**Background**

A rental firm hires out palletizing capacity to food and parcel packers for seasonal peaks. It wants a collaborative palletizing robot arm that arrives as a complete station with its own base, controls and gripper. Each unit moves to a new customer every few weeks. It is knocked by pallets and trucks, and run by staff with an hour's training.

**Goals**

- Carry cartons of up to 30 kg at a reach of 1,800 mm.
- Grip closed cartons from the top: at least 400 by 300 mm in plan, 200 to 400 mm high.
- Fill pallets of up to 1,300 by 1,200 mm, 150 mm high, on both sides of the station, to 2,000 mm above the floor.
- Place 8 cartons a minute.
- Cope with site floors and pallets up to 3° out of level in any direction.
- Work beside people to ISO 10218. A stop or a mains failure must drop neither arm nor carton.
- Let a fitter change a failed arm drive on site, from a small stock of spares.

**Constraints**

- Supply: 230 V single phase, 3 kW; compressed air at 0.6 to 0.7 MPa.
- Mass 400 kg. Base no wider than 1,300 mm. It travels in one piece on a forklift.
- Tool face to ISO 9409-1-63-4-M6, so that the firm's other grippers fit.
- Indoor packing halls with carton dust.
- 400 stations a year, at a selling price of no more than 40,000 euros.
- The maker builds packing machines. It can't mill or grind anything longer than 1.2 m, and tooling must pay for itself within three years.

**Design reasoning**

**What 30 kg at 1,800 mm asks**

The carton alone puts 30 × 9.81 × 1.8 = 530 N m on the shoulder. The arm and gripper add about 640 by estimate, so the shoulder must hold some 1,170 N m and still have torque to accelerate. The elbow holds about 480.

**Why the shoulder has to rise**

The cups hang 404 mm below the wrist's pitch axis. That axis must therefore work from 754 mm, for a 200 mm carton on an empty pallet, to 2,404 mm, plus 100 mm to lift clear. On the largest pallet the farthest carton's centre is 1,576 mm from the base axis.

A fixed column would be cheapest. With the shoulder at 2,098 mm it looks over the stack, but at the bottom layer it reaches only √(1,800² − 1,344²) = 1,197 mm. At the best middle height, 1,629 mm, it reaches 1,573 mm with a straight arm, which would pass the stack's near edge at about 1,890 mm and so cut through it.

I give the shoulder 580 mm of lift, from 1,518 to 2,098 mm. It then reaches 1,630 mm at the bottom and 1,754 mm above a full stack. A full stroke takes 5.8 s at 100 mm/s, so the lift steps between layers and the arm makes the picks.

**A lift that hides its own guides**

The moving column is a 250 by 225 mm aluminium extrusion that slides over a fixed steel mast, with rails and screw between the two. The mast is a 150 by 100 by 10 mm tube. With its foot it is 995 mm long, so it can be ground after welding. The whole base could not be.

About 184 kg rides on the lift, or 1,805 N. A belt on a 40 mm pulley would ask 36 N m of the motor. A ball screw of 5 mm lead lets a 3.2 N m servo give 3.2 × 2π / 0.005 × 0.85 = 3,400 N. The screw can run back under load, so the motor has a brake.

An extruded side may lie 0.75 mm out. The column is therefore screwed against the nut's bracket first, and spacers, nominally 6.5 mm, are milled to the gaps measured at the carriages.

**Six axes from three joints**

Parallel rods could keep the gripper level with four motors, but they open and close like scissors beside people, and can't follow a tilted pallet. Six hollow rotary joints can. The forearm roll matters only for that tilt, and costs about 15 kg.

The joints come in three sizes, two of each. Every joint is one stack: roller bearing, 120:1 strain wave gear, frameless motor, brake, two encoders and drive board. At 15.5 kPa in its air gap, the large 92 by 68 mm rotor gives 14 N m for long. Through 120:1 at 78 % that is 1,310 N m.

| Axis | Needs, N m | Rated / peak | Brake holds |
|---|---|---|---|
| Shoulder | 1,170 | 1,310 / 1,800 | 1,800 |
| Elbow | 480 | 580 / 800 | 840 |
| Wrist pitch, 400 mm high carton 30° off plumb | about 100 | 140 / 217 | 216 |

The other three axes hold little torque at rest but bear much tilt. The base bearing sees up to 1,850 N m and is ordered for 2,200, the forearm roll 800 against 900, the tool turn 217 against 245. That is why they share their neighbours' sizes.

**Housings, limbs and covers**

A large housing milled from solid would start as a block of about 30 kg. At 800 a year per size, and with this price, I have them sand cast in A356 round one core and machine only the seats, mouth, seam and holes. Three patterns serve six joints.

The limbs are 145 and 108 mm extruded tubes, bonded and screwed to turned end fittings. The caps are ABS mouldings. Three years give each mould 2,400 caps, and the screw wells come free with the shape.

**Two supply wires up the arm, air outside it**

Separate motor, brake and encoder leads for six axes would not pass a 17 mm cable tube. With a drive board in each joint, two 48 V cores and one control cable do. They climb a chain behind the column and run from board to board.

The 10 and 8 mm air tubes don't fit beside each other in that bore, so they run in a 32 mm hose outside. This limits the tool to half a turn each way, and the hose can be caught. That is still open: the pull at which its straps give way has to be worked out, and a breakaway joint added if it is too high.

**Holding the carton**

Site air feeds two ejectors, which saves a vacuum pump. Two extruded bars carry 42 cups of 38 mm with flow valves. A 400 by 300 mm carton covers 28 of them: 28 × 1,134 mm² × 0.05 N/mm² = 1,590 N, against 294 N of weight. The suction valve is open without current, so a stop leaves the vacuum on. If the air fails, a non-return valve in each ejector keeps the vacuum in the bars until air has leaked in through the board.

**Standing between two stacks**

The shoulder's cap sweeps to about 433 mm from the base axis. Guides on the base hold the pallets at 460 mm. That clears an upright stack only: one that leans 3° inward comes (1,518 − 150) × tan 3° = 72 mm closer at the lowered shoulder, and into the cap's way. Either the guides must move out, with the reach worked out anew, or the moves must be planned so that the cap never points at the higher stack.

A hard stop of the shoulder puts, by estimate, 1,800 N m + 1,100 N × 2 m = 4,000 N m on the base. The weight of station and carton resists only 479 × 9.81 × 0.585 = 2,750, so each foot has a floor anchor.

The base is welded from sawn steel tube and laser-cut plate. Its mast seat is tapped and reamed in a jig afterwards. Forks enter from either end, under cross beams 105 mm off the floor, and pass between the mast's floor plate and the pallet guides, which hang lower. Laser-cut sheet makes the cabinet, with a partition between electrics and lift.

**Stopping beside people**

A safety relay reads the stop button and three sockets for site scanners or gates. After 0.5 s for braking it opens two contactors in series. Either one takes power from the arm's motors and brake coils, and the spring brakes close.

**Building it, and changing a joint**

The base is levelled first, then come mast, column and head. Joints are built and tested on the bench, and join the arm through a spigot and a ring of radial screws under a rubber band. Caps follow once the wires are tied, then gripper and hose, then the cabinet, and the floor anchors last. The cabinet's rear covers come off sideways with the arm in place. To change a joint, the fitter supports the arm, takes off the caps, unplugs the wires, rolls back two bands and draws the screws. At the shoulder a hose strap comes off first.

**Check against the brief**

- 30 kg: met on holding torque; the shoulder works at 0.89 of its rating with the carton hanging plumb. Bearing ratings are still to be confirmed by the supplier.
- 1,800 mm reach: met, 900 + 900 mm from shoulder to wrist axis.
- Pallets and 2,000 mm stacks: reach met, at least 1,630 mm for 1,576 needed, with the pallet's 1,300 mm side along the guide; clear paths past the stacks to be tested.
- Carton sizes: met by calculation; leaky board to be tested.
- 8 a minute: to be tested.
- 3° tilt: missed for the floor. Across the feet's diagonal it takes 1,992 × tan 3° = 104 mm of levelling, and the studs give 73. They must be longer, and the reach checked with the base raised. For pallets: to be tested, above all with the forearm near vertical. If the largest pallet falls 3° away from the station, a head that follows it puts the wrist axis for the farthest bottom carton at 698 mm, 1,612 mm out. The arm reaches only √(1,800² − 820²) = 1,602 mm there. The head must then stay plumb, which needs 1,582, and set that carton down 3° askew, 16 mm across its 300 mm side; whether the cups' bellows allow that is to be tested too.
- ISO 10218: to be tested. The lift's head stops 140 mm above the cabinet. The chain's bracket and screws hang 9 mm lower over their opening, and the rubber buffer gives 11 mm when it is squeezed. That leaves the 120 mm that ISO 13854 asks for an arm. A stop 20 mm lower would add about 9 mm of reach at the bottom, but leave only 100 mm here.
- Nothing dropped: missed on loss of air, which a mains failure can bring by stopping the site's compressor. For the rest, brakes and valve are arranged; to be tested. The ejectors' non-return valves hold the carton only until its board has let air in. The inlet needs an air tank behind another such valve, to hold the carton until it is set down or propped; the tank's size has to be worked out, and the hold tested on leaky board. This tank with its valve, the longer levelling studs and the lighter station that the 400 kg ask for are not in the model below yet, and its release waits until all three are settled.
- Drive change: three spares cover six axes; the time is to be tested.
- 230 V, 3 kW: to be tested. Arm moves are planned within 2,600 W, which leaves little for losses and controls. These and the lift's draw have to be added up, and the 2,600 lowered if they pass 400 W.
- Compressed air: to be tested at 0.6 MPa. The ejectors need 0.5 MPa, and get 0.55 by estimate when the supply gives 0.65. At 0.6 the same loss leaves 0.50, with nothing to spare; if the test shows less, the suction tube must be wider.
- 400 kg: missed, at about 450 kg by estimate. The base frame alone is 170. Thinner tube and deck and an aluminium cabinet must take out 50 kg and the air tank's own weight, with stiffness and anchors worked out anew; failing that, would the buyer accept 450 plus the tank?
- 1,300 mm wide: met. Beam caps and feet come to 1,290 mm, which leaves 10 for saw tolerance and powder coat; at 1,300 exactly, the coat alone would make the base too wide.
- Forklift: to be tested for balance. Run level, the pallet sensors' leads would cross the forks' path 2 mm below the cross beams, so they are drawn taut from the sensors up to the runners. The sensors themselves stand 20 mm inside the guides, and the forks must keep clear of them.
- ISO 9409-1-63-4-M6: met for bolt circle, threads, pilot and pin hole. The locating pin is pressed into the gripper's stem, and the flange has an open 6 mm hole. A pin in the flange would ask every other gripper for a hole.
- Dust: gaskets, filters and wipers fitted; to be tested.
- 1.2 m machining limit: met, longest ground piece 995 mm.
- Price and tooling payback: not costed; the station's cost, and that of patterns, moulds and dies over three years, must be known before release. Three joint sizes, sand castings, sawn tube and catalogue guides serve them.
- Also to be tested: the drive boards' voltage regulators under a sudden load, base and cabinet under knocks from trucks, and the controls with staff after an hour's training.

design.py (build123d, millimetres) builds the pieces and their assembly, and ends with product, the parts list, where each made piece names the folder of its shop programs. Part 1 of 5:

FILE: design.py
"""Collaborative palletizer, 30 kg at 1800 mm: a six-axis arm on a lifting column, in its cabinet, on a tube base."""

import functools
import math
from collections import defaultdict, namedtuple
from dataclasses import dataclass

from build123d import *


BASE_TURN, SHOULDER_LEAN, ELBOW_BEND, TOOL_TURN = -8, 49.5, 97, 8
WRIST_BEND = 180 - SHOULDER_LEAN - ELBOW_BEND

# ---- screws and fits
PITCH = {3: 0.5, 4: 0.7, 5: 0.8, 6: 1, 8: 1.25, 10: 1.5, 12: 1.75, 14: 2, 20: 2.5}
CLEARANCE = {3: 3.4, 4: 4.5, 5: 5.5, 6: 6.6, 8: 9, 10: 11, 12: 13.5, 14: 15.5, 20: 22}
TAP_DRILL = {3: 2.5, 4: 3.3, 5: 4.2, 6: 5, 8: 6.8, 10: 8.5, 12: 10.2, 20: 17.5}
HEAD = {3: 5.5, 4: 7, 5: 8.5, 6: 10, 8: 13, 10: 16, 12: 18, 14: 21}
BUTTON_HEAD = {3: 5.7, 4: 7.6, 5: 9.5, 6: 10.5}
KEY = {3: 2.5, 4: 3, 5: 4, 6: 5, 8: 6, 10: 8, 12: 10, 14: 12}
SUNK_HEAD = 2.24  # ISO 10642, times the thread
SUNK_BELOW = 0.6  # a countersunk head lies this far under a round face
PLAY, GLUE, TIGHT, BEARING_FIT, BEARING_SEAT = 0.05, 0.1, 0.03, 0.01, 0.02
RETAINER = 0.03  # room for the retaining compound under an encoder ring
EDGE = 0.5  # lead-in on every turned edge
SEAM_FOAM, SEAM_SQUEEZED = 2, 1.4  # gaskets of the caps and the door
WASHER_D, WASHER_T = 16, 1.6  # ISO 7089 M8
SENSOR_D, SENSOR_NUT = 12, (17, 4)  # barrel sensors M12 x 1, each between two nuts

# ---- base frame
FOOT_D, FOOT_T, FOOT_THREAD, FOOT_X = 120, 8, 20, 585
ANCHOR, ANCHOR_OUT = 12, 95  # the floor anchor in the lug of each foot
BEAM_Z, BEAM, BEAM_WALL, BEAM_SPAN, BEAM_YS = 105, 120, 4, 1284, (-825, 787)
BEAM_CAP_T, PAD, PAD_T = 3, 90, 20
RUNNER_W, RUNNER_H, RUNNER_Y0, RUNNER_Y1, ACCESS_D = 80, 140, -831, 793, 14
BEARER_W, BEARER_L, BEARER_YS = 60, 480, (-190, 175)
GUIDE_W, GUIDE_H, GUIDE_WALL, GUIDE_X = 40, 100, 2, 440
PALLET_STOP_L, PALLET_STOP_Y = 100, 670
EYE_Y, EYE_L, EYE_BACK, EYE_WINDOW, EYE_LEAD_Y = 600, 45, 15, 25, 200  # a sensor in each guide sees the pallet's corner; its lead runs through the runner to the deck
FLOOR_W, FLOOR_T, MAST_DOWEL = 280, 15, (10, 30)
DECK_W, DECK_T, DECK_R = 500, 5, 5
DECK_WINDOW = (-140, -160, 140, 125)
GUARD_LIP, GUARD_PITCH, WELL_END_T = 45, 220, 3
RUNNER_Z = BEAM_Z + BEAM
DECK_Z = RUNNER_Z + RUNNER_H + DECK_T

# ---- cabinet
CABINET_W, CABINET_H, CABINET_R, SHEET, FOLD_R, HEM = 480, 750, 30, 1.5, 1.5, 28
FRONT_Y, RIDGE_Y, SEAM_Y, REAR_Y, SEAM_GAP, SLOPE, RIDGE_R = -815, -545, -225, 310, 1, 49, 3
TOP_Z = DECK_Z + CABINET_H
PANEL = Pos(0, RIDGE_Y, TOP_Z) * Rot(SLOPE, 0, 0)  # the sloping face: y runs up it
SCREEN_W, SCREEN_H, SCREEN_DOWN, BEZEL, SCREEN_BODY = 368, 244, 158, 15, (348, 224, 40)
BUTTON_DOWN, BUTTON_XS, STOP_X, PANEL_HOLE = 354, (-28, 55, 138), -118, 22.5
KEY_Y, KEY_Z = -600, 950  # the key switch in the left side
LAMP_X, LAMP_Y, LAMP_D, LAMP_BASE_H = 108, -392, 56, 14
ISOLATOR, ISOLATOR_Y, ISOLATOR_Z, ISOLATOR_PITCH = 64, -476, 1034, 48
GRILLE, GRILLE_Y, GRILLE_Z, GRILLE_HOLE, GRILLE_PITCH, LOUVRES = 148, -308, 1032, 124, 136, 12
DOOR_Y0, DOOR_Y1, DOOR_Z0, DOOR_Z1, DOOR_LAP, DOOR_T = -715, -275, 420, 880, 12, 2
OUTLET_Y, OUTLET_Z = -495, 530  # the fan's air leaves by a filter in the door
HINGE_D, HINGE_L, HINGE_ZS, LOCK_Y, LOCK_Z = 12, 60, (490, 810), -690, 650
INLET_W, INLET_H, INLET_T, INLET_ROW = 220, 230, 4, 46
GAUGE_BEZEL, GAUGE_BODY, GAUGE_DEPTH, AIR_THREAD = 36, 30, 28, (13.16, 1.337, 9)  # the pressure switch, and the regulator's G1/4 port
SOCKET_THREAD, SOCKET_BACK = 16, 14  # M12 sockets (IEC 61076-2-101) for the line and the guards
TIE, WELD_STUD_L, STUD_SEAT, CLINCH_HOLE = (80, 30, 3), 12, 2, 6.4
SEAM_POST, SEAM_POST_YS, SEAM_CLEAR = (20, 40, 2), {-1: -235, 1: -214}, 34  # behind the hinges, and beside the fan; the hems stop short of them
PARTITION_Y, PARTITION_LIP = -234, 22  # between the electrics and the lift's well
ENTRY, ENTRY_X, ENTRY_Z, ENTRY_PITCH, ENTRY_HOLE = (64, 50), 165, DECK_Z + INLET_ROW, 14, 9.5  # its two cable entries
FINGER, WIPER_T, WIPER_LAP = 26, 2, 20  # the top keeps a finger's width from the chain's links; rubber shuts the gaps
BACKPLATE_X, BACKPLATE_Y0, BACKPLATE_Y1, BACKPLATE_H, BACKPLATE_T = 200, -750, -240, 480, 4
WALL_X = CABINET_W / 2

# ---- lift
COLUMN_W, COLUMN_D, COLUMN_R, COLUMN_WALL, COLUMN_SIDE, COLUMN_TOP, COLUMN_BOTTOM = 250, 225, 8, 6, 8, 1735, 630  # a profile to EN 12020-2: each side within 0.75
STROKE, RISE = 580, 120
HEAD_T, HEAD_REAR, LUG_Y, LUG_DROPS = 15, 230, 61, (65, 88, 137, 160)
LUG, LUG_PROUD, LUG_SCREWS, LUG_PITCH = (16, 160, 165), 0.5, 5, 32  # the head plate lies on the milled tops of two lugs, clear of the column's sawn end; they pass outside the rails
HEAD_HOLE, HEAD_SEAT = 10, (15, 8.5)  # its M8 screws have 1 of play each way, and their heads are sunk
RELIEF, RELIEF_Y, RELIEF_Z, RELIEF_PITCH = (12, 34, 8), 203, 30, 22  # a bar in the cable box, to which the chain's cables are tied
BOX_H, ELBOW_Y, ELBOW_Z, ELBOW_R = 45, 160, 23, 30
SADDLE_X, SADDLE_Y, SADDLE_W, SADDLE_T = 114, -92, 20, 4
MAST_W, MAST_D, MAST_WALL, MAST_Y, MAST_TOP, MAST_FOOT, MAST_GROUND = 150, 100, 10, 35, 1100, (260, 165, 20), 0.5
RAIL_W, RAIL_H, RAIL_Z0, RAIL_L, RAIL_PITCH = 23, 22, 158, 940, 60  # HGR25
BLOCK_W, BLOCK_L, BLOCK_H, BLOCK_FLANGE, BLOCK_PITCH, BLOCK_ZS = 48, 84, 36, (58, 70, 14), (45, 57), (680, 935)  # HGW25CC
SCREW_D, SCREW_LEAD, JOURNAL = 32, 5, 25  # SFU3205
NUT_D, NUT_L, NUT_FLANGE, NUT_PCD = 50, 52, (80, 62, 12), 65
SUPPORT, SUPPORT_AXIS, SUPPORT_PITCH, SUPPORT_Z, BUFFER_H, LOCKNUT_H = (106, 80, 42), 48, (85, 22), 175, 15, 12  # BK25
BRACKET_W, BRACKET_H, BRACKET_PITCH = 90, 36, (70, 20)  # the part of the nut's bracket round the nut, and its screws in the front wall
BRACKET_SIDE_PITCH, BRACKET_CORNER = 50, 5  # it runs on to the column's right wall, which carries it in its own plane and keeps the nut square
SERVO, SERVO_L, SERVO_PCD, SERVO_PILOT, SERVO_SHAFT, SERVO_FLANGE_T, SERVO_SHAFT_L = 80, 185, 90, 70, 19, 8, 40  # 80 mm servo frame
MOUNT_W, MOUNT_H, MOUNT_PITCH, COUPLING_D, COUPLING_L, COUPLING_HUB, COUPLING_SLIT = 116, 44, (95, 22), 40, 66, 25, 1.5  # the motor stands on the screw's upper end
MANIFOLD, MANIFOLD_Y, NIPPLE_PITCH = (14, 50, 20), -75, 15  # grease nipples
FLAG_T, FLAG_YS, FLAG_PITCH = 2, (-20, 40), 22  # the steel plate that the limit sensors see
SENSOR_L, SENSOR_OUT, SENSOR_GAP, OVERRUN = 30, 22, 1.5, 6
ANGLE_T, ANGLE_W, ANGLE_BACK, ANGLE_PITCH, ANGLE_SLIDE = 2, 36, 9.5, 18, 6  # each sensor's angle slides on slots
CHAIN_T, CHAIN_W, CHAIN_PITCH, CHAIN_X, CHAIN_Y = 36, 84, 48, 102, 182
CHAIN_R, CHAIN_LOW_Z, POST = 75, 471, (40, 80, 5)  # the bend's centre at the bottom of the stroke
MAST_Z, MAST_FACE, RAIL_X = BEAM_Z + MAST_FOOT[2], MAST_Y - MAST_D / 2 + MAST_GROUND, MAST_W / 2 - MAST_GROUND
SPACER_T = COLUMN_W / 2 - COLUMN_SIDE - RAIL_X - BLOCK_H
SPACER_L, SPACER_NOSE = BLOCK_ZS[1] + BLOCK_FLANGE[0] / 2 - COLUMN_BOTTOM, 1
SCREW_Y = MAST_FACE - SUPPORT_AXIS
NUT_Z = SUPPORT_Z + SUPPORT[2] + BUFFER_H + STROKE - RISE
UPPER_SUPPORT_Z = NUT_Z + RISE + NUT_L + BUFFER_H
COUPLING_Z = UPPER_SUPPORT_Z + SUPPORT[2] + LOCKNUT_H + 5
SERVO_Z = COUPLING_Z + COUPLING_L - COUPLING_HUB + SERVO_SHAFT_L
HEAD_Z = COLUMN_TOP - HEAD_T
COLUMN_END, LUG_X = HEAD_Z - LUG_PROUD, COLUMN_W / 2 - COLUMN_SIDE - LUG[0] / 2

# ---- arm
UPPER_ARM, FOREARM = 900, 900
ARM_FOOT, ARM_FOOT_T, ARM_FOOT_R, ARM_FOOT_H, ARM_FOOT_PCD, ARM_FOOT_SPREAD = 204, 20, 20, 132, 220, 9
FOOT_PORT, FOOT_PORT_Z = 22, 32
FOOT_DOWEL, FOOT_DOWEL_PCD = (8, 24), 240
JOINT_GAP, RUNNING_GAP, BAND_T = 5, 1, 2
SEAM_SLANT, CHIN_SLANT, CAP_WALL, CAP_TAPER = 16, 8, 3, 4
CAST_STOCK, CAST_DRAFT = 2.5, 1.2
BOARD_T, READER_T, CUP_WALL = 1.6, 9, 1
SINK_T, SINK_PILOT, THERMAL_PAD, THERMAL_SQUEEZED, LEAD_NOTCH, SIGNAL_NOTCH = 5, 1.5, 0.5, 0.4, 18, 10
STACK_DOWEL, CARRIER_DOWEL_L, SLEEVE_DOWEL_L, SLEEVE_DOWEL_OUT, STACK_SLIP = 4, 20, 12, 5, 4.2  # they line up the rings of a gear's stack
BRAKE_LEAD_AT, ENCODER_LEAD_AT, SIGNAL_D = 120, -120, 2.5
FLUTES, TUBE_SCREWS, PLUG_L, BORING_STOCK = 16, 8, 45, 0.6
HOSE_D, STRAP_W, AIR_D, FEED_D, FORK_D, FORK_WEB, STRETCH = 32, 22, 8, 10, 32, 10, 0.021
HOSE_WRAP = 124


@dataclass(frozen=True)
class Motor:
    """What sits on a rotor shaft."""

    name: str
    bearing: tuple  # bore, outside, width
    seal: tuple  # outside, width
    tube: tuple  # cable tube: outside, wall
    bore: float  # of the hollow shaft
    steady: tuple  # the ball bearing at the cable tube's free end: bore, outside, width
    inner_seal: float  # width of the lip seal between the wave generator and the cable tube
    tight: float  # interference of the two hubs on it
    brake: tuple  # outside, height, bolt circle
    screw: int
    post_pcd: float
    sink_pcd: float
    notch: float  # where the heat sink is cut away under the motor's plug
    board_d: float
    wire: float  # supply cores
    plug_h: float
    power_plugs: tuple  # places on the board: beside the motor, over the cable tube, and the fused outlet for the wrist
    bus_plugs: tuple
    lead_plug: float  # radius of the brake's and the encoder's plug
    pegs: tuple = ()  # holes for the motor plug's locking pegs

    sink_bore = property(lambda motor: motor.brake[0] + 0.5)
    disc_z = property(lambda motor: motor.brake[1] + READER_T + 0.5)  # the heat sink's levels, from the brake's seat
    sink_top = property(lambda motor: motor.disc_z + SINK_T)


@dataclass(frozen=True)
class Joint:
    """One size of joint. z runs from the output face to the cap; the branch points to -x, the nose to +x."""

    name: str
    d: float
    wall: float
    nose: tuple  # radius, and how far its centre lies off the axis
    chin: float  # where the nose begins
    branch_z: float
    branch_x: float
    branch_d: float
    mouth_edge: float  # the chamfer that leads the band on
    seam: float
    top: float
    spigot: tuple  # diameter, length, wall
    radial: tuple  # thread, length, count
    pin: tuple  # clocks the spigot: diameter, length
    seat: float
    neck: float
    bolts: tuple  # thread, length, count, circle
    race: tuple  # two-row angular contact roller bearing: its z, width, track diameter, half a roller's diagonal, pitch of the rows
    gear: tuple  # strain wave set: length, ring width, cup diameter, boss diameter, boss height
    sleeve_bore: float
    cup_bolts: tuple  # thread, length, count, circle
    flange_bolts: tuple  # thread, length, count, circle
    carrier_t: float
    stator: tuple  # outside, core length, winding head, rotor diameter
    trough: float  # width of the groove round the carrier's bearing boss, in which the front winding head lies
    upper_post: float
    lead: float  # each of the motor's three cores
    ratio: int
    motor: Motor

    r = property(lambda j: j.d / 2)
    race_top = property(lambda j: j.race[0] + j.race[1])
    gear_top = property(lambda j: j.race_top + j.gear[0])
    ring_z = property(lambda j: j.gear_top - j.gear[1])
    shoulder = property(lambda j: j.gear_top + j.carrier_t)
    shoulder_top = property(lambda j: j.race[0] + j.bolts[1])
    barrel = property(lambda j: j.neck - 2)
    seal_z = property(lambda j: j.gear_top + 2)
    bearing_z = property(lambda j: j.seal_z + j.motor.seal[1] + 2)
    bearing_top = property(lambda j: j.bearing_z + j.motor.bearing[2])
    core_z = property(lambda j: j.bearing_top + 2)
    trough_z = property(lambda j: j.core_z - j.stator[2] - 2)
    trough_d = property(lambda j: j.stator[0] - 3)
    core_top = property(lambda j: j.core_z + j.stator[1])
    lead_r = property(lambda j: (j.stator[3] + 5 + j.lead) / 2)
    plate_z = property(lambda j: j.core_top + j.stator[2] + 2)
    barrel_top = property(lambda j: j.plate_z + 3)
    brake_z = property(lambda j: j.plate_z + j.motor.bearing[2] + 2)
    reader_z = property(lambda j: j.brake_z + j.motor.brake[1])
    sink_z = property(lambda j: j.brake_z - SINK_PILOT)
    board_z = property(lambda j: j.brake_z + j.motor.sink_top + THERMAL_SQUEEZED)
    well_z = property(lambda j: j.board_z + BOARD_T + j.upper_post)
    screw_z = property(lambda j: -(j.spigot[1] / 2 + 1))  # radial screws, from the mouth
    spigot_play = property(lambda j: round(j.spigot[0] / 2000, 2))
    pin_z = property(lambda j: -j.pin[0] - 1)
    web_z = property(lambda j: -JOINT_GAP - 2)
    mouth = property(lambda j: Pos(-j.branch_x, 0, j.branch_z) * Rot(0, -90, 0))
    seam_plane = property(lambda j: Plane(Pos(0, 0, j.seam) * Rot(0, SEAM_SLANT, 0)))
    cap_plane = property(lambda j: j.seam_plane.offset(SEAM_SQUEEZED))


MAIN = Motor("Main", bearing=(35, 55, 10), seal=(50, 7), tube=(20, 1.5), bore=25, steady=(20, 27, 4), inner_seal=5, tight=0.05, brake=(93.5, 19, 85), screw=4,
             post_pcd=104, sink_pcd=104, notch=39, board_d=118, wire=5, plug_h=16, power_plugs=((-30, 2), (0, 38), (-16, 27)), bus_plugs=((-34, -20), (0, -39)),
             lead_plug=46, pegs=((55.3, -5.7), (55.3, 5.7)))
WRIST = Motor("Wrist", bearing=(25, 37, 7), seal=(35, 5), tube=(15, 1), bore=18, steady=(15, 21, 4), inner_seal=4, tight=0.03, brake=(60, 13, 52), screw=3,
              post_pcd=68, sink_pcd=74, notch=28, board_d=84, wire=3, plug_h=11, power_plugs=((-24, 4), (0, 24)), bus_plugs=((-25, -9), (0, -26)), lead_plug=29)
LARGE = Joint("Large", d=190, wall=7, nose=(70, 68), chin=16, branch_z=106, branch_x=121, branch_d=184, mouth_edge=4, seam=197, top=290,
              spigot=(166, 24, 17), radial=(8, 25, 16), pin=(6, 16), seat=180, neck=154, bolts=(6, 130, 24, 167), race=(8, 28, 144, 5.6, 12),
              gear=(75, 25, 147, 96, 18), sleeve_bore=154, cup_bolts=(14, 30, 8, 72), flange_bolts=(10, 35, 16, 114), carrier_t=10,
              stator=(136, 68, 8, 92), trough=20, upper_post=20, lead=5, ratio=120, motor=MAIN)
MEDIUM = Joint("Medium", d=156, wall=5, nose=(60, 70), chin=16, branch_z=92, branch_x=131, branch_d=150, mouth_edge=2.4, seam=170, top=256,
               spigot=(135, 18, 14), radial=(6, 20, 12), pin=(6, 16), seat=140, neck=114, bolts=(6, 100, 16, 126), race=(8, 24, 104, 4.2, 10),
               gear=(53, 17, 102, 70, 13), sleeve_bore=110, cup_bolts=(10, 25, 8, 50), flange_bolts=(8, 30, 16, 83), carrier_t=8,
               stator=(96, 59, 6, 65), trough=16, upper_post=20, lead=4.2, ratio=120, motor=MAIN)
SMALL = Joint("Small", d=112, wall=5, nose=(44, 38), chin=12, branch_z=66, branch_x=77, branch_d=107, mouth_edge=1, seam=122, top=172,
              spigot=(97, 13, 9), radial=(4, 12, 8), pin=(4, 12), seat=100, neck=82, bolts=(4, 70, 8, 90), race=(5, 15, 70, 2.5, 6),
              gear=(37, 12, 63, 46, 8), sleeve_bore=76, cup_bolts=(6, 16, 8, 36), flange_bolts=(5, 20, 8, 57), carrier_t=7,
              stator=(68, 31, 4, 45), trough=10, upper_post=15, lead=2.8, ratio=120, motor=WRIST)

Tube = namedtuple("Tube", "d wall flute depth screw screw_l plug_wall length")
SHOULDER_FITTING_L, ELBOW_FITTING_L, SOCKET_L, WRIST_FITTING_L = 40, 25, 40, 15
UPPER_TUBE = Tube(145, 5, 11, 1.8, 6, 14, 8, UPPER_ARM - LARGE.branch_x - MEDIUM.branch_x - SHOULDER_FITTING_L - ELBOW_FITTING_L)
FORE_TUBE = Tube(108, 3.5, 8, 1.4, 4, 10, 6, FOREARM - MEDIUM.branch_z - JOINT_GAP - SMALL.branch_x - SOCKET_L - WRIST_FITTING_L)

# ---- tool flange ISO 9409-1-63-4-M6, and the suction head
TOOL_D, TOOL_PCD, TOOL_PILOT, TOOL_PIN, TOOL_FLANGE_L = 80, 63, 40, 6, 45
STEM_D, STEM_L, STEM_FLANGE_T, STEM_BLEND = 45, 190, 10, 3
STEM_BORE, STEM_PILOT_L = 25, 5
TOOL_PLATE, TOOL_PLATE_T, TOOL_PLATE_PITCH = (290, 170), 8, 130
BAR_W, BAR_H, BAR_L, BAR_X, BAR_WALL, BAR_FLOOR, BAR_RIB_X = 126, 48, 350, 92, 2.5, 7, 32
BAR_SIDE = 4.5  # the grooved side walls
END_T, END_OVER, END_CHAMFER, END_PITCH = 8, 3, 12, (114, 36)
GASKET_T, GASKET_SQUEEZED = 1, 0.8
CUP_D, CUP_H, CUP_THREAD, CUP_GRID, CUP_PITCH = 38, 42, 6, (3, 7), (41, 49)
EJECTOR, EJECTOR_Y, EJECTOR_PITCH, VACUUM_PORT = (84, 60, 28), 130, 2 * BAR_RIB_X, 12


# ---- shared features
Bore = namedtuple("Bore", "at d depth tap thread sink reamed", defaults=(0, 0, 0, False))  # drilled along -z of the place "at"
FLIP = Rot(180, 0, 0)


def circle(pcd, count, z, start=0):
    return [Rot(0, 0, start + 360 * k / count) * Pos(pcd / 2, 0, z) for k in range(count)]


def around(d, count, z):
    """Places on a round face, looking outward."""
    return [place * Rot(0, 90, 0) for place in circle(d, count, z, 180 / count)]


def corners(w, h, z=0):
    return [Pos(x * w / 2, y * h / 2, z) for x in (-1, 1) for y in (-1, 1)]


def on(frame, spots, then=Pos()):
    return [frame * spot * then for spot in spots]


def from_below(spots):
    return [spot * FLIP for spot in spots]


def plain(spots, d, through):
    return [Bore(spot, d, through + 0.3 * d + 1) for spot in spots]


def clear(spots, m, through):
    return plain(spots, CLEARANCE[m], through)


def sunk(spots, m, through, below=SUNK_BELOW):
    return [hole._replace(sink=SUNK_HEAD * m + 2 * below) for hole in clear(spots, m, through)]


def tapped(spots, m, thread):
    return [Bore(spot, TAP_DRILL[m], thread + 2 * PITCH[m] + 0.3 * m, m, thread) for spot in spots]


def tapped_through(spots, m, through):
    return tapped(spots, m, through + 2 * PITCH[m])


def reamed(spots, d, length):
    return [Bore(spot, round(d, 2), length + 0.3 * d + 1.5, reamed=True) for spot in spots]


def section(profile):
    """Half a section on XZ from (diameter, z) points, to be revolved about Z."""
    with BuildSketch(Plane.XZ) as half:
        Polygon(*[(d / 2, z) for d, z in profile], align=None)
    return half.sketch


def steps(*rows):
    """(diameter, z) points of cylinders in a row: each is (diameter, from, to)."""
    return [(d, z) for d, *ends in rows for z in ends]


def broken(profile, edge=EDGE):
    """The profile, which runs up the outside and down the bore, with a chamfer on each square outside corner."""
    points, out = [Vector(d / 2, z) for d, z in profile], []
    for a, b, c in zip(points[-1:] + points, points, points[1:] + points[:1]):
        u, v = (b - a).normalized(), (c - b).normalized()
        size = min(edge, 0.3 * (b - a).length, 0.3 * (c - b).length)
        out += [b - u * size, b + v * size] if u.cross(v).Z > 0.9 and b.X else [b]
    return [(round(2 * p.X, 3), round(p.Y, 3)) for p in out]


@functools.cache
def cutter(d, depth, tap, thread, sink):
    mouth = steps((tap, 1, -thread), (d, -thread)) if tap else [(sink, 1), (sink, 0), (d, (d - sink) / 2)] if sink else [(d, 1)]
    return Solid.revolve(Face(Wire.make_polygon([(w / 2, 0, z) for w, z in [(0, 1), *mouth, (d, 0.3 * d - depth), (0, -depth)]])), 360, Axis.Z).rotate(Axis.Z, 45)


def drill(holes):
    add([cutter(*hole[1:6]).moved(hole.at) for hole in holes], mode=Mode.SUBTRACT)


def block(x0, y0, z0, x1, y1, z1, mode=Mode.ADD):
    with Locations(((x0 + x1) / 2, (y0 + y1) / 2, (z0 + z1) / 2)):
        Box(abs(x1 - x0), abs(y1 - y0), abs(z1 - z0), mode=mode)


def rod(d, z0, z1, at=(Pos(),), mode=Mode.ADD):
    with Locations(*on(Pos(), at, Pos(0, 0, (z0 + z1) / 2))):
        Cylinder(d / 2, abs(z1 - z0), mode=mode)


def turned(profile, holes=()):
    with BuildPart() as piece:
        revolve(section(profile), Axis.Z)
        if holes:
            drill(holes)
    return piece.part


def ring(d, bore, z0, z1):
    return broken(steps((d, z0, z1), (bore, z1, z0)))


def box_tube(w, h, wall, length, holes=()):
    """A hollow steel section along Z, from z = 0."""
    with BuildPart() as piece:
        with BuildSketch():
            RectangleRounded(w, h, 2 * wall)
            RectangleRounded(w - 2 * wall, h - 2 * wall, wall, mode=Mode.SUBTRACT)
        extrude(amount=length)
        if holes:
            drill(holes)
    return piece.part


def folded(plane, line, t, r):
    """Section of a sheet t thick to the left of a line of corners, each bent to the inner radius r."""
    points = [Vector(p) for p in line]
    ways = [(b - a).normalized() for a, b in zip(points, points[1:])]
    lefts = [Vector(-way.Y, way.X) for way in ways]
    shifts = [lefts[0], *[(a + b) / (1 + a.dot(b)) for a, b in zip(lefts, lefts[1:])], lefts[-1]]
    inner = [p + shift * t for p, shift in zip(points, shifts)]
    with BuildSketch(plane) as sheet:
        with BuildLine():
            FilletPolyline(*points, radius=r + t)
            FilletPolyline(*inner, radius=r)
            Line(points[0], inner[0])
            Line(points[-1], inner[-1])
        make_face()
    return sheet.sketch


# ---- standard parts
def make_cap_screw(m, length):
    with BuildPart() as screw:
        revolve(section([(0, -length), (0.8 * m, -length), (m, 0.1 * m - length), (m, 0), (HEAD[m], 0), (HEAD[m], 0.9 * m), (0.9 * HEAD[m], m), (0, m)]), Axis.Z)
        with BuildSketch(Plane.XY.offset(m)):
            RegularPolygon(KEY[m] / 2, 6, major_radius=False)
        extrude(amount=-0.55 * m, mode=Mode.SUBTRACT)
    return screw.part


def make_button_screw(m, length):
    head = BUTTON_HEAD[m]
    with BuildPart() as screw:
        revolve(section([(0, -length), (0.8 * m, -length), (m, 0.1 * m - length), (m, 0), (head, 0), (head, 0.08 * m), (0.9 * head, 0.22 * m), (0.42 * head, 0.55 * m), (0, 0.55 * m)]), Axis.Z)
        with BuildSketch(Plane.XY.offset(0.55 * m)):
            RegularPolygon(0.3 * m, 6, major_radius=False)
        extrude(amount=-0.35 * m, mode=Mode.SUBTRACT)
    return screw.part


def make_sunk_screw(m, length):
    with BuildPart() as screw:
        revolve(section([(0, -length), (0.8 * m, -length), (m, 0.1 * m - length), (m, (1 - SUNK_HEAD) * m / 2), (SUNK_HEAD * m, 0), (0, 0)]), Axis.Z)
        with BuildSketch():
            RegularPolygon(0.31 * m, 6, major_radius=False)
        extrude(amount=-0.4 * m, mode=Mode.SUBTRACT)
    return screw.part


def make_nut(m, flats, height):
    with BuildPart() as nut:
        with BuildSketch():
            RegularPolygon(flats / 2, 6, major_radius=False)
            Circle(m / 2, mode=Mode.SUBTRACT)
        extrude(amount=height)
    return nut.part


def make_post(m, length):
    """Hexagon standoff with a stud below and a thread above."""
    with BuildPart() as post:
        with BuildSketch():
            RegularPolygon(HEAD[m] / 2, 6, major_radius=False)
        extrude(amount=length)
        rod(m, -2 * m, 0)
        rod(m, length - 3 * m, length, mode=Mode.SUBTRACT)
    return post.part


def make_o_ring():
    with BuildPart() as seal:
        Torus(VACUUM_PORT / 2 + 2, 1)
    return seal.part


def make_earth_stud():
    """Its flange is masked in coating, and gives the lug a bare seat."""
    return turned([(0, 0), *steps((13, 0, STUD_SEAT), (6, STUD_SEAT, STUD_SEAT + WELD_STUD_L - 0.6)), (4.8, STUD_SEAT + WELD_STUD_L), (0, STUD_SEAT + WELD_STUD_L)])


def make_dowel(d, length):
    return turned([(0, 0), (0.8 * d, 0), *steps((d, 0.1 * d, length - 0.1 * d)), (0.8 * d, length), (0, length)])


def make_diamond_pin(d, length):
    """Its upper half bears on two lands at +y and -y only, and so forgives the pitch to the round dowel beside it."""
    with BuildPart() as pin:
        add(make_dowel(d, length))
        with BuildSketch(Plane.XY.offset(length / 2)):
            Circle(d)
            Polygon((0.42 * d, 0), (0, 0.7 * d), (-0.42 * d, 0), (0, -0.7 * d), align=None, mode=Mode.SUBTRACT)
        extrude(amount=length / 2, mode=Mode.SUBTRACT)
    return pin.part


def make_washer():
    return turned(steps((WASHER_D, 0, WASHER_T), (8.4, WASHER_T, 0)))


def make_sensor(length):
    """Its face is z = 0, and its lead leaves at the far end."""
    return turned([(0, -length), *steps((SENSOR_D, -length, -2), (SENSOR_D - 1.5, -2, 0)), (0, 0)])


def make_clinch_nut():
    return turned(steps((CLINCH_HOLE, -0.9, 0), (8.7, 0, 2), (5, 2, -0.9)))


def make_floor_anchor():
    with BuildPart() as anchor:
        revolve(section([(0, 0), *steps((ANCHOR, 0, FOOT_T), (26, FOOT_T, FOOT_T + 2.5)), (0, FOOT_T + 2.5)]), Axis.Z)
        with BuildSketch(Plane.XY.offset(FOOT_T + 2.5)):
            RegularPolygon(8.5, 6, major_radius=False)
        extrude(amount=9)
    return anchor.part


# ---- joint housings and caps
def egg(j, z, inset=0):
    """Plan of a housing: the barrel and its nose, joined by tangents."""
    r, nose, reach = j.r - inset, j.nose[0] - inset, j.nose[1]
    c = (r - nose) / reach
    s = math.sqrt(1 - c * c)
    with BuildSketch(Plane.XY.offset(z)) as plan:
        with BuildLine():
            back = ThreePointArc((r * c, r * s), (-r, 0), (r * c, -r * s))
            tip = ThreePointArc((reach + nose * c, -nose * s), (reach + nose, 0), (reach + nose * c, nose * s))
            Line(back @ 1, tip @ 0)
            Line(tip @ 1, back @ 0)
        make_face()
    return plan.sketch


def rising(j, d, z):
    """A cone face from the diameter d at z, out past the nose."""
    return [(d, z), (2 * j.d, z + (j.d - d / 2) * math.tan(math.radians(CHIN_SLANT)))]


@functools.cache
def housing_body(j, past=0):
    """The outside of a housing, running on past its three machined faces."""
    with BuildPart() as body:
        extrude(egg(j, -past), j.top + 2 * past, dir=(0, 0, 1))
        revolve(section([(j.d, -past), (2 * j.d, -past), *rising(j, j.d, j.chin)[::-1]]), Axis.Z, mode=Mode.SUBTRACT)
        rod(j.branch_d, -j.branch_x, past, [j.mouth])
        crotch = [e for e in body.edges() if e.geom_type not in (GeomType.LINE, GeomType.CIRCLE) and (e @ 0.5).X < 0]
        fillet(crotch, j.d / 32)
    return body.part


@functools.cache
def housing_room(j, past=1):
    """What the sand core leaves: the room inside, but for the gear seat and the ring that the gear bolts to.."""
    floor, rim = max(j.race_top, j.chin + j.wall), j.d - 2 * j.wall + 3
    with BuildPart() as room:
        extrude(egg(j, floor, j.wall), j.top + past - floor, dir=(0, 0, 1))
        revolve(section([(j.seat - 2 * CAST_STOCK, floor - 1), (2 * j.d, floor - 1), *rising(j, j.seat - 2 * CAST_STOCK, floor)[::-1]]), Axis.Z, mode=Mode.SUBTRACT)
        rod(j.seat - 2 * CAST_STOCK, -past, floor + 5)
        rod(j.spigot[0] - 2 * CAST_STOCK, -j.branch_x, past, [j.mouth])
        bore, under = j.neck - 2 * CAST_STOCK, j.shoulder - CAST_STOCK
        revolve(section([(bore, under + 0.5), (rim, under - 0.5), (rim, j.shoulder_top + 1), (bore, j.shoulder_top)]), Axis.Z, mode=Mode.SUBTRACT)
    return room.part


def seat_profile(j):
    """The bores for the gear and the motor carrier, from the output face in."""
    return [(j.seat + 2 * EDGE, 0), *steps((j.seat, EDGE, j.shoulder)), (j.neck + 2 * EDGE, j.shoulder), *steps((j.neck, j.shoulder + EDGE, j.shoulder_top + 2))]


def mouth_profile(j):
    """The seat that takes the next spigot, from its face in."""
    return [(j.spigot[0] + 2 * EDGE, 0), *steps((j.spigot[0], -EDGE, -j.spigot[1] - 1))]


def radial_spots(j, d):
    return around(d, j.radial[2], j.screw_z)


def mouth_holes(j, frame=Pos()):
    return sunk(on(frame, radial_spots(j, j.branch_d)), j.radial[0], (j.branch_d - j.spigot[0]) / 2 + 1)


def pin_spot(j, out=0):
    """On a spigot, between two of its screws, looking outward."""
    return Pos(j.spigot[0] / 2 + out, 0, j.pin_z) * Rot(0, 90, 0)


def spigot_holes(j, frame=Pos()):
    return tapped_through(on(frame, radial_spots(j, j.spigot[0])), j.radial[0], j.spigot[2] + 0.5) + reamed([frame * pin_spot(j)], j.pin[0] - TIGHT, j.spigot[2] + 0.5)


def pin_notch(j):
    """Width and floor of the notch in a mouth that takes the spigot's pin, under the band.."""
    return j.pin[0] + PLAY, j.pin_z - j.pin[0] / 2 - 0.5


def cut_pin_notch(j, mouth=Pos()):
    width, floor = pin_notch(j)
    with Locations(mouth):
        block(j.spigot[0] / 2 - 1, -width / 2, floor, j.branch_d / 2 + 1, width / 2, 1, Mode.SUBTRACT)


def bolt_spots(bolts, z):
    """A ring of screws whose heads look toward the output."""
    return from_below(circle(bolts[3], bolts[2], z, 180 / bolts[2]))


def stack_spot(j, angle, z):
    """A dowel's place in the ring of bolts: at 0 in the carrier, at 90 and 180 in the two faces of the sleeve."""
    return Rot(0, 0, angle) * Pos(j.bolts[3] / 2, 0, z)


def housing_holes(j):
    return (mouth_holes(j, j.mouth) + tapped_through(bolt_spots(j.bolts, j.shoulder), j.bolts[0], j.shoulder_top + 1 - j.shoulder)
            + plain([stack_spot(j, 0, j.shoulder) * FLIP], STACK_SLIP, (CARRIER_DOWEL_L - j.carrier_t) / 2))


def make_housing(j):
    with BuildPart() as housing:
        add(housing_body(j))
        split(bisect_by=j.seam_plane, keep=Keep.BOTTOM)
        add(housing_room(j), mode=Mode.SUBTRACT)
        revolve(section([(0, 0), *seat_profile(j), (0, j.shoulder_top + 2)]), Axis.Z, mode=Mode.SUBTRACT)
        add(turned([(0, 0), *mouth_profile(j), (0, -j.spigot[1] - 1)]).moved(j.mouth), mode=Mode.SUBTRACT)
        edge = [(j.branch_d - 2 * j.mouth_edge - 2, 1), (j.branch_d + 2, -j.mouth_edge - 1), (j.branch_d + 2, 1)]
        add(turned(edge).moved(j.mouth), mode=Mode.SUBTRACT)
        cut_pin_notch(j, j.mouth)
        drill(housing_holes(j))
    return housing.part


def post_spots(motor, z):
    return circle(motor.post_pcd, 4, z, 45)


@functools.cache
def cap_body(j, inset=0):
    """The cap as a solid, from the slanting seam to its rounded crown."""
    with BuildPart() as stub:
        extrude(egg(j, 0, inset), j.top, dir=(0, 0, 1))
        split(bisect_by=j.cap_plane, keep=Keep.BOTTOM)
    with BuildPart() as body:
        loft([stub.faces().sort_by(Axis.Z)[-1], egg(j, j.top - inset, inset + CAP_TAPER).face()], ruled=True)
        fillet(body.faces().filter_by(Axis.Z).sort_by(Axis.Z)[-1].edges(), round(j.d / 11) - inset)
    return body.part


def cap_wells(j, wall=0):
    """The screw wells as solids: their hollow, or with wall their outside."""
    d, z = BUTTON_HEAD[j.motor.screw] + 1 + 2 * wall, j.well_z + (0 if wall else CAP_WALL - 0.5)
    top = j.top + (-1 if wall else 1)
    return [turned([(0, z), (d, z), (d + 0.07 * (top - z), top), (0, top)]).moved(spot) for spot in post_spots(j.motor, 0)]


def make_cap(j):
    with BuildPart() as cap:
        add(cap_body(j))
        add(cap_body(j, CAP_WALL), mode=Mode.SUBTRACT)
        add(cap_wells(j, 2))
        add(cap_wells(j), mode=Mode.SUBTRACT)
        rod(CLEARANCE[j.motor.screw], j.well_z, j.top, post_spots(j.motor, 0), Mode.SUBTRACT)
    return cap.part


def make_cap_gasket(j):
    """Flat, as it lies on the slanting seam."""
    with BuildPart() as wall:
        extrude(egg(j, 0, 0.6), j.top, dir=(0, 0, 1))
        extrude(egg(j, 0, j.wall + 0.6), j.top, dir=(0, 0, 1), mode=Mode.SUBTRACT)
        split(bisect_by=j.seam_plane, keep=Keep.BOTTOM)
    with BuildPart() as gasket:
        extrude(j.seam_plane.to_local_coords(wall.faces().filter_by(j.seam_plane)[0]), SEAM_FOAM, dir=(0, 0, 1))
    return gasket.part


def make_band(j):
    """Covers the ring of screws at a mouth, whose face is z = 0."""
    return turned(ring(j.branch_d + 2 * BAND_T, j.branch_d * (1 - STRETCH), j.screw_z - SUNK_HEAD * j.radial[0] / 2, JOINT_GAP - RUNNING_GAP))


# ---- the inside of a joint
def spigot_rows(j, z=0):
    return (j.spigot[0] - j.spigot_play, z - j.spigot[1], z)


def hollow(j):
    return j.spigot[0] - 2 * j.spigot[2]


def race_bore(j):
    return j.motor.tube[0] + 8


def output_flange_profile(j):
    """Its boss turns inside the heads of the gear's bolts, and bears on the inner race alone."""
    z, (tube, wall), boss = j.race[0], j.motor.tube, j.bolts[3] - HEAD[j.bolts[0]] - 4
    return broken(steps(spigot_rows(j, -JOINT_GAP), (j.branch_d, -JOINT_GAP, -RUNNING_GAP), (boss, -RUNNING_GAP, z - 1), (j.race[2] - 4, z - 1, z),
                        (race_bore(j) - PLAY, z, z + 4), (tube + GLUE, z + 4, j.web_z + 3), (tube - 2 * wall, j.web_z + 3, j.web_z), (hollow(j), j.web_z, -JOINT_GAP - j.spigot[1])))


def output_flange_holes(j):
    return spigot_holes(j, Pos(0, 0, -JOINT_GAP)) + clear(bolt_spots(j.flange_bolts, j.web_z), j.flange_bolts[0], j.race[0] - j.web_z)


def make_output_flange(j):
    return turned(output_flange_profile(j), output_flange_holes(j))


def cable_tube_ends(j):
    return j.web_z + 3, j.brake_z + j.motor.disc_z + j.motor.steady[2] - 0.3


def make_cable_tube(j):
    d, wall = j.motor.tube
    return turned(ring(d + BEARING_FIT, d - 2 * wall, *cable_tube_ends(j)))


def track(j, play):
    """The two vees in which the rollers run, upward. The rows lean back to back, and all rollers of a row bear the same way."""
    z, width, d, roller, pitch = j.race
    vees = [(d + play + out, z + (width + side * pitch) / 2 + up) for side in (-1, 1) for out, up in ((0, -roller), (2 * roller, 0), (0, roller))]
    return [(d + play, z), *vees, (d + play, z + width)]


def make_outer_race(j):
    z, top, pilot = j.race[0], j.race_top, j.sleeve_bore - PLAY
    profile = [*steps((j.seat - PLAY, z, top), (pilot, top, top + 3), (pilot - 5, top + 3, top)), *track(j, 2 * PLAY)[::-1]]
    return turned(broken(profile), clear(bolt_spots(j.bolts, z), j.bolts[0], j.race[1]) + plain([stack_spot(j, 90, top)], STACK_SLIP, j.race[1]))


def inner_race_holes(j):
    return tapped(bolt_spots(j.flange_bolts, j.race[0]), j.flange_bolts[0], j.flange_bolts[1] - j.race[0] + j.web_z + 1)


def cup_screw_z(j):
    return j.race[0] + j.cup_bolts[0] + 0.5


def make_inner_race(j):
    m = j.cup_bolts[0]
    with BuildPart() as race:
        revolve(section(broken([*track(j, 0), *steps((race_bore(j), j.race_top, j.race[0]))])), Axis.Z)
        rod(HEAD[m] + 0.6, 0, m + 1, bolt_spots(j.cup_bolts, cup_screw_z(j)), Mode.SUBTRACT)
        drill([Bore(hole.at, hole.tap, hole.thread + 0.3 * hole.tap) for hole in inner_race_holes(j)] + clear(bolt_spots(j.cup_bolts, j.race[0]), m, j.race[1]))
    return race.part


def sleeve_profile(j):
    return ring(j.seat - 2, j.sleeve_bore, j.race_top, j.ring_z)


def sleeve_dowel_spots(j):
    return [stack_spot(j, 90, j.race_top) * FLIP, stack_spot(j, 180, j.ring_z)]


def sleeve_holes(j):
    return clear(bolt_spots(j.bolts, j.race_top), j.bolts[0], j.ring_z - j.race_top) + reamed(sleeve_dowel_spots(j), STACK_DOWEL - TIGHT, SLEEVE_DOWEL_L - SLEEVE_DOWEL_OUT)


def make_gear_sleeve(j):
    return turned(sleeve_profile(j), sleeve_holes(j))


def make_circular_spline(j):
    pilot, top = j.sleeve_bore - PLAY, j.gear_top + 1.5
    profile = steps((pilot, j.ring_z - 3, j.ring_z), (j.seat - 2, j.ring_z, j.gear_top), (pilot, j.gear_top, top), (j.gear[2] + 0.2, top, j.ring_z - 3))
    dowels = plain([stack_spot(j, angle, j.gear_top) for angle in (0, 180)], STACK_SLIP, j.gear[1])
    return turned(broken(profile), clear(bolt_spots(j.bolts, j.ring_z), j.bolts[0], j.gear[1]) + dowels)


def flexspline_holes(j):
    return [Bore(spot, j.cup_bolts[0], j.gear[4] + j.cup_bolts[0] / 2, j.cup_bolts[0], j.gear[4]) for spot in bolt_spots(j.cup_bolts, j.race_top)]


def make_flexspline(j):
    (_, _, cup, boss, height), z, bore = j.gear, j.race_top, race_bore(j)
    profile = steps((bore - PLAY, z - 3, z), (boss, z, z + 4), (cup, z + 4, j.gear_top), (cup - 2 * CUP_WALL, j.gear_top, z + 4 + CUP_WALL),
                    (boss, z + 4 + CUP_WALL, z + height), (bore - 5, z + height, z - 3))
    return turned(broken(profile, 0.3), [Bore(*hole[:3]) for hole in flexspline_holes(j)])


def hub(motor):
    """The shaft's two ends, under the wave generator and the brake."""
    return motor.bearing[0] - 3


def inner_seal_z(j):
    return j.ring_z - j.motor.inner_seal - 1


def make_wave_generator(j):
    """Its hub runs on past the shaft's end and holds the lip seal that keeps the grease out of the hollow shaft."""
    d, z, end = j.gear[2] - 2 * CUP_WALL - 0.2, j.ring_z + 1, inner_seal_z(j) - 1
    rim, web = d - j.gear[1] * 1.5, j.gear_top - j.gear[1] / 3
    return turned(broken(steps((d, z, j.gear_top), (hub(j.motor), j.gear_top, end), (hub(j.motor) + 10, end, web), (rim, web, z))))


def lip(motor):
    """Bore of the shoulders on which the outer rings of the shaft bearings stop."""
    return motor.seal[0] - 4


def plate_spots(j, z):
    return circle((j.barrel + j.stator[0]) / 2, 4, z, 45)


def carrier_profile(j):
    motor, core = j.motor, j.stator[0]
    return broken(steps((j.seat - 2, j.gear_top, j.shoulder), (j.neck - PLAY, j.shoulder, j.shoulder + 6), (j.barrel, j.shoulder + 6, j.barrel_top),
                        (core, j.barrel_top, j.core_z), (j.trough_d, j.core_z, j.bearing_top), (motor.bearing[1] + BEARING_SEAT, j.bearing_top, j.bearing_z),
                        (lip(motor), j.bearing_z, j.bearing_z - 2), (motor.seal[0], j.bearing_z - 2, j.seal_z), (j.sleeve_bore, j.seal_z, j.gear_top)))


def carrier_holes(j):
    return (clear(bolt_spots(j.bolts, j.gear_top), j.bolts[0], j.carrier_t - 0.3 * CLEARANCE[j.bolts[0]] + 3) + tapped(plate_spots(j, j.barrel_top), j.motor.screw, 3 * j.motor.screw)
            + reamed([stack_spot(j, 0, j.gear_top) * FLIP], STACK_DOWEL - TIGHT, j.carrier_t + 0.5))


def make_motor_carrier(j):
    with BuildPart() as carrier:
        revolve(section(carrier_profile(j)), Axis.Z)
        revolve(section(steps((j.trough_d, j.trough_z, j.bearing_top), (j.trough_d - 2 * j.trough, j.bearing_top, j.trough_z))), Axis.Z, mode=Mode.SUBTRACT)
        drill(carrier_holes(j))
    return carrier.part


def brake_spots(motor, z):
    return circle(motor.brake[2], 3, z, 60)


def sink_spots(motor, z):
    return circle(motor.sink_pcd, 3, z, 60)


def motor_plate_profile(j):
    seat = j.plate_z + j.motor.bearing[2] + 0.3  # the outer ring finds its own place in it, and is bonded under preload
    return broken(steps((j.stator[0] - PLAY, j.plate_z, j.barrel_top), (j.barrel, j.barrel_top, j.sink_z), (j.motor.sink_bore - PLAY, j.sink_z, j.brake_z),
                        (lip(j.motor), j.brake_z, seat), (j.motor.bearing[1] + BEARING_SEAT, seat, j.plate_z)))


def motor_plate_holes(j):
    m, t = j.motor.screw, j.brake_z - j.plate_z
    return clear(plate_spots(j, j.sink_z), m, t) + tapped_through(brake_spots(j.motor, j.brake_z) + sink_spots(j.motor, j.sink_z), m, t)

Notch = namedtuple("Notch", "angle floor width")  # open to the rim, with round corners
NOTCH_R = 4


def notch_shapes(notches, d):
    with BuildSketch() as shapes:
        for notch in notches:
            with Locations(Rot(0, 0, notch.angle) * Pos(notch.floor, 0)):
                RectangleRounded(d, notch.width, NOTCH_R, align=(Align.MIN, Align.CENTER))
    return shapes.sketch


def lead_notch(j):
    """The motor's three cores lie in it, along the axis, while the motor goes through the housing's neck."""
    return Notch(0, round(j.lead_r - j.lead / 2), math.ceil(3 * j.lead + 3))


def make_motor_plate(j):
    with BuildPart() as plate:
        revolve(section(motor_plate_profile(j)), Axis.Z)
        extrude(notch_shapes([lead_notch(j)], j.barrel), j.brake_z, mode=Mode.SUBTRACT)
        drill(motor_plate_holes(j))
    return plate.part


def sink_profile(motor):
    """A cup over brake and encoders, from the brake's seat. It centres the cable tube's bearing, and leads the board's heat to the motor plate and the housing."""
    _, d, width = motor.steady
    return broken(steps((motor.board_d, -SINK_PILOT, motor.sink_top), (d - 2, motor.sink_top, motor.disc_z + width), (d + BEARING_SEAT, motor.disc_z + width, motor.disc_z),
                        (motor.sink_bore, motor.disc_z, -SINK_PILOT)), 0.3)


def sink_notches(motor):
    return [Notch(0, motor.notch, LEAD_NOTCH), *[Notch(angle, math.floor(motor.sink_bore / 2 - NOTCH_R), SIGNAL_NOTCH) for angle in (BRAKE_LEAD_AT, ENCODER_LEAD_AT)]]


def sink_screw(motor):
    """Length of its three screws, and the level of their seats."""
    length = 4 * motor.screw + 4
    return length, length - motor.bearing[2] + 1.5


def plug_windows(motor, z):
    """Room for the pins of the supply plugs."""
    return [Pos(x, y, z) for x, y in motor.power_plugs], 2 * motor.wire + 5


def sink_holes(motor):
    m, top = motor.screw, motor.sink_top
    heads = from_below(circle(motor.sink_pcd, 4, -SINK_PILOT, 45))  # over the motor plate's screws
    return tapped(post_spots(motor, top), m, 2 * m) + clear(sink_spots(motor, top), m, top + SINK_PILOT) + plain(heads, HEAD[m] + 0.5, m) + plain(*plug_windows(motor, top), SINK_T)


def make_heat_sink(motor):
    with BuildPart() as sink:
        revolve(section(sink_profile(motor)), Axis.Z)
        extrude(notch_shapes(sink_notches(motor), motor.board_d), motor.sink_top, both=True, mode=Mode.SUBTRACT)
        rod(HEAD[motor.screw] + 1, sink_screw(motor)[1], motor.sink_top, sink_spots(motor, 0), Mode.SUBTRACT)
        drill(sink_holes(motor))
    return sink.part


def make_thermal_pad(motor):
    """Insulates the board's underside from the heat sink."""
    windows, d = plug_windows(motor, 0)
    with BuildPart() as pad:
        with BuildSketch():
            Circle(motor.board_d / 2)
            Circle(motor.steady[1] / 2 - 2, mode=Mode.SUBTRACT)
            add(notch_shapes(sink_notches(motor)[:1], motor.board_d), mode=Mode.SUBTRACT)
            with Locations(*post_spots(motor, 0)):
                Circle(CLEARANCE[motor.screw] / 2, mode=Mode.SUBTRACT)
            with Locations(*windows):
                Circle(d / 2 - 0.5, mode=Mode.SUBTRACT)
        extrude(amount=THERMAL_PAD)
    return pad.part


def shaft_rows(j):
    b, end = j.motor.bearing[0], hub(j.motor) + j.motor.tight
    return [(end, j.ring_z + 1, j.gear_top), (b + BEARING_FIT, j.gear_top, j.bearing_top), (b + 7, j.bearing_top, j.core_z), (b + 4 - GLUE, j.core_z, j.plate_z),
            (b + BEARING_FIT, j.plate_z, j.brake_z), (end, j.brake_z, j.reader_z + 4)]


def rotor_shaft_profile(j, stock=0):
    rows = shaft_rows(j)
    return broken(steps(*[(d + stock * (k not in (2, 3)), a, b) for k, (d, a, b) in enumerate(rows)], (j.motor.bore, rows[-1][2], rows[0][1])))


def make_rotor_shaft(j):
    return turned(rotor_shaft_profile(j))


def make_stator(j):
    d, _, head, rotor = j.stator
    low, high = j.core_z - head, j.core_top + head
    return turned(broken(steps((d - 6, low, j.core_z), (d - GLUE, j.core_z, j.core_top), (d - 6, j.core_top, high), (rotor + 5, high, j.core_top),
                               (rotor + 1, j.core_top, j.core_z), (rotor + 5, j.core_z, low))))


def make_rotor(j):
    return turned(ring(j.stator[3], j.motor.bearing[0] + 4, j.core_z, j.core_top))


def ball_track(bore, d, width, play):
    """The line between the rings of a ball bearing, upward: the balls count to the inner ring."""
    land, crest = bore + 0.3 * (d - bore), d - 0.18 * (d - bore)
    side = d - 0.3 * (d - bore) if play else land
    return [(side, 0), (side, 0.25 * width - play), (crest + 2 * play, 0.4 * width - play), (crest + 2 * play, 0.6 * width + play), (side, 0.75 * width + play), (side, width)]


def make_inner_ring(bore, d, width):
    return turned(broken([*ball_track(bore, d, width, 0), *steps((bore, width, 0))]))


def make_outer_ring(bore, d, width):
    return turned(broken([*steps((d, 0, width)), *ball_track(bore, d, width, PLAY / 2)[::-1]]))


def make_lip_seal(bore, d, width):
    return turned([(d - 1, 0), (d, 0.5), (d, width - 0.5), (d - 1, width), (bore + 2, width), (bore, 1.5), (bore + 2, 1), (bore + 3, width - 1.5), (d - 3, width - 1.5), (d - 3, 0)])


def make_brake(motor):
    d, height, pcd = motor.brake
    bore, disc = hub(motor) + 9, pcd - 2 * motor.screw
    return turned(broken(steps((d, 0, height), (bore, height, 6.1), (disc + 1, 6.1, 2.9), (bore, 2.9, 0))), clear(brake_spots(motor, height), motor.screw, height))


def make_brake_disc(motor):
    d, top = hub(motor), motor.brake[1] + 1
    return turned(broken(steps((d + 8, 0, 3), (motor.brake[2] - 2 * motor.screw, 3, 6), (d + 8, 6, top), (d, top, 0))))


def make_motor_ring(motor):
    return turned(ring(hub(motor) + 14, hub(motor) + motor.tight + RETAINER, 1, 4))


def make_output_ring(motor):
    return turned(ring(hub(motor) + 14, motor.tube[0] + BEARING_FIT + RETAINER, 5, READER_T - 1))


def reader_seat(motor):
    return READER_T - motor.screw - 0.5


def make_reader(motor):
    with BuildPart() as reader:
        revolve(section(ring(motor.brake[0], hub(motor) + 15, 0, READER_T)), Axis.Z)
        rod(HEAD[motor.screw] + 0.5, reader_seat(motor), READER_T, brake_spots(motor, 0), Mode.SUBTRACT)
        drill(clear(brake_spots(motor, READER_T), motor.screw, READER_T))
    return reader.part


def board_edge(motor):
    """The flat on the branch side, past which the cables rise."""
    return -motor.board_d / 2 + 5


def make_drive_board(motor):
    with BuildPart() as board:
        with BuildSketch():
            Circle(motor.board_d / 2)
            split(bisect_by=Plane.YZ.offset(board_edge(motor)))
            Circle(motor.tube[0] / 2, mode=Mode.SUBTRACT)
            with Locations(*post_spots(motor, 0)):
                Circle(motor.screw / 2 + 0.15, mode=Mode.SUBTRACT)
            for peg in motor.pegs:
                with Locations(peg):
                    Circle(1.5, mode=Mode.SUBTRACT)
        extrude(amount=BOARD_T)
    return board.part


# ---- arm foot, tubes and their fittings
def foot_spots(z):
    return circle(ARM_FOOT_PCD, 4, z, 45 - ARM_FOOT_SPREAD) + circle(ARM_FOOT_PCD, 4, z, 45 + ARM_FOOT_SPREAD)


def foot_bore(z):
    """As cast, with its draft."""
    return LARGE.spigot[0] - 2 * CAST_STOCK - 2 * (ARM_FOOT_H - z) * math.tan(math.radians(CAST_DRAFT))


def foot_outside():
    d = LARGE.branch_d
    return [(d + 6, ARM_FOOT_T), (d, ARM_FOOT_T + 3), (d, ARM_FOOT_H - EDGE), (d - 2 * EDGE, ARM_FOOT_H)]


PORT_PLACE = Pos(0, LARGE.branch_d / 2, FOOT_PORT_Z + 3) * Rot(-90, 0, 0)


def foot_dowel_spots(z):
    return circle(FOOT_DOWEL_PCD, 4, z, 45)[:2]


def arm_foot_holes():
    return (clear(foot_spots(ARM_FOOT_T), 10, ARM_FOOT_T) + mouth_holes(LARGE, Pos(0, 0, ARM_FOOT_H)) + plain([PORT_PLACE], FOOT_PORT, 16)
            + reamed(from_below(foot_dowel_spots(0)), FOOT_DOWEL[0] + TIGHT, FOOT_DOWEL[1] / 2))


def make_arm_foot():
    seat = [(d, z + ARM_FOOT_H) for d, z in mouth_profile(LARGE)]
    with BuildPart() as foot:
        with BuildSketch():
            RectangleRounded(ARM_FOOT, ARM_FOOT, ARM_FOOT_R)
        extrude(amount=ARM_FOOT_T, taper=CAST_DRAFT)
        revolve(section([(0, ARM_FOOT_T), *foot_outside(), (0, ARM_FOOT_H)]), Axis.Z)
        revolve(section([(0, ARM_FOOT_H), *seat, (foot_bore(seat[-1][1]), seat[-1][1]), (foot_bore(0), 0), (0, 0)]), Axis.Z, mode=Mode.SUBTRACT)
        cut_pin_notch(LARGE, Pos(0, 0, ARM_FOOT_H))
        drill(arm_foot_holes())
    return foot.part


def make_port_seal():
    """Closes the foot's port round the three cables."""
    with BuildPart() as seal:
        rod(FOOT_PORT + 2, -12, -2)
        with BuildSketch():
            with Locations((0, 3)):
                SlotOverall(3 * MAIN.wire, MAIN.wire)
        extrude(amount=-12, mode=Mode.SUBTRACT)
    return seal.part


def tube_section(tube):
    with BuildSketch() as profile:
        Circle(tube.d / 2)
        with PolarLocations(tube.d / 2 + tube.flute - tube.depth, FLUTES, 180 / FLUTES):
            Circle(tube.flute, mode=Mode.SUBTRACT)
        Circle(tube.d / 2 - tube.wall - BORING_STOCK, mode=Mode.SUBTRACT)
    return profile.sketch


def tube_spots(tube):
    return around(tube.d, TUBE_SCREWS, PLUG_L / 2) + around(tube.d, TUBE_SCREWS, tube.length - PLUG_L / 2)


def tube_holes(tube):
    return sunk(tube_spots(tube), tube.screw, tube.wall + 1)


def tube_seat(tube):
    """The bored seat for a fitting's plug, from the tube's end in.."""
    d = tube.d - 2 * tube.wall
    return [(d + 2 * EDGE, 0), *steps((d, -EDGE, -PLUG_L - 1)), (d - 4 * BORING_STOCK, -PLUG_L - 4)]


def make_arm_tube(tube):
    seat = turned([(0, 0), *tube_seat(tube), (0, -PLUG_L - 4)])
    with BuildPart() as piece:
        extrude(tube_section(tube), tube.length)
        add([seat.moved(end) for end in (FLIP, Pos(0, 0, tube.length))], mode=Mode.SUBTRACT)
        drill(tube_holes(tube))
    return piece.part


def plug_d(tube):
    return tube.d - 2 * tube.wall - 2 * GLUE


def plug_holes(tube, z):
    return tapped_through(around(plug_d(tube), TUBE_SCREWS, z), tube.screw, tube.plug_wall + 0.5)


def fitting_profile(j, tube, length):
    """A spigot for a mouth at z = 0, a collar, and a plug for the tube."""
    plug, end = plug_d(tube), length + PLUG_L
    collar = [(j.branch_d, 10), (tube.d + 4, length - 4), (tube.d + 4, length)] if j.branch_d > tube.d + 10 else steps((j.branch_d, 5), (tube.d + 5, 8, length))
    inside = [(plug - 2 * tube.plug_wall, end), (plug - 2 * tube.plug_wall, length - 6), (hollow(j), 0), (hollow(j), -j.spigot[1])]
    return broken([*steps(spigot_rows(j), (j.branch_d, 0)), *collar, *steps((plug, length, end)), *inside])


def fitting_holes(j, tube, length):
    return spigot_holes(j) + plug_holes(tube, length + PLUG_L / 2)


SHOULDER_FITTING = LARGE, UPPER_TUBE, SHOULDER_FITTING_L
ELBOW_FITTING = MEDIUM, UPPER_TUBE, ELBOW_FITTING_L
WRIST_FITTING = SMALL, FORE_TUBE, WRIST_FITTING_L


def make_fitting(j, tube, length):
    return turned(fitting_profile(j, tube, length), fitting_holes(j, tube, length))


def socket_profile():
    j, plug, end = MEDIUM, plug_d(FORE_TUBE), -SOCKET_L - PLUG_L
    floor, bore = -j.spigot[1] - 1, plug - 2 * FORE_TUBE.plug_wall
    return broken([*steps((plug, end, -SOCKET_L), (FORE_TUBE.d + 6, -SOCKET_L, 3 - SOCKET_L)), (j.branch_d, floor - 6), (j.branch_d, 0),
                   *steps((j.spigot[0], 0, floor)), (hollow(j), floor), (bore, 6 - SOCKET_L), (bore, end)])


def socket_holes():
    return mouth_holes(MEDIUM) + plug_holes(FORE_TUBE, -SOCKET_L - PLUG_L / 2)


def make_mouth_piece(j, profile, holes):
    """A turned piece that takes a joint's spigot at z = 0."""
    with BuildPart() as piece:
        revolve(section(profile), Axis.Z)
        cut_pin_notch(j)
        drill(holes)
    return piece.part


def make_forearm_socket():
    return make_mouth_piece(MEDIUM, socket_profile(), socket_holes())


def make_hose_clamp(d, eye, eye_d=HOSE_D + 2, web=HOSE_D):
    """A rubber strap round a limb of diameter d, with the hose's eye on +x."""
    with BuildPart() as clamp:
        with BuildSketch():
            Circle(d / 2 + 2.5)
            with Locations((eye, 0)):
                Circle(HOSE_D / 2 + 5)
            with Locations(((d / 2 + eye) / 2, 0)):
                Rectangle(eye - d / 2, web)
            Circle(d * (1 - STRETCH) / 2, mode=Mode.SUBTRACT)
            with Locations((eye, 0)):
                Circle(eye_d / 2, mode=Mode.SUBTRACT)
        extrude(amount=STRAP_W / 2, both=True)
    return clamp.part


def make_strap_buckle():
    """On a strap's outside, z looking out and y along the strap."""
    with BuildPart() as buckle:
        with BuildSketch(Plane.XY.offset(-0.3)):
            RectangleRounded(STRAP_W - 4, 36, 3)
        extrude(amount=5)
        block(-5, -13, 2, 5, 4, 5, Mode.SUBTRACT)
    return buckle.part


# ---- tool flange and suction head
def tool_spots(z):
    return circle(TOOL_PCD, 4, z, 45)


def tool_flange_profile():
    j, floor, face = SMALL, -SMALL.spigot[1] - 1, -TOOL_FLANGE_L
    return broken([*steps((TOOL_D, face, face + 12)), (j.branch_d, floor - 4), (j.branch_d, 0), *steps((j.spigot[0], 0, floor)), (hollow(j), floor),
                   *steps((TOOL_PILOT - 10, floor - 10, face + 6), (TOOL_PILOT, face + 6, face))])


def tool_flange_holes():
    return mouth_holes(SMALL) + tapped(from_below(tool_spots(-TOOL_FLANGE_L)), 6, 12) + [Bore(Pos(TOOL_PCD / 2, 0, -TOOL_FLANGE_L) * FLIP, TOOL_PIN + 0.01, 10, reamed=True)]


def make_tool_flange():
    return make_mouth_piece(SMALL, tool_flange_profile(), tool_flange_holes())
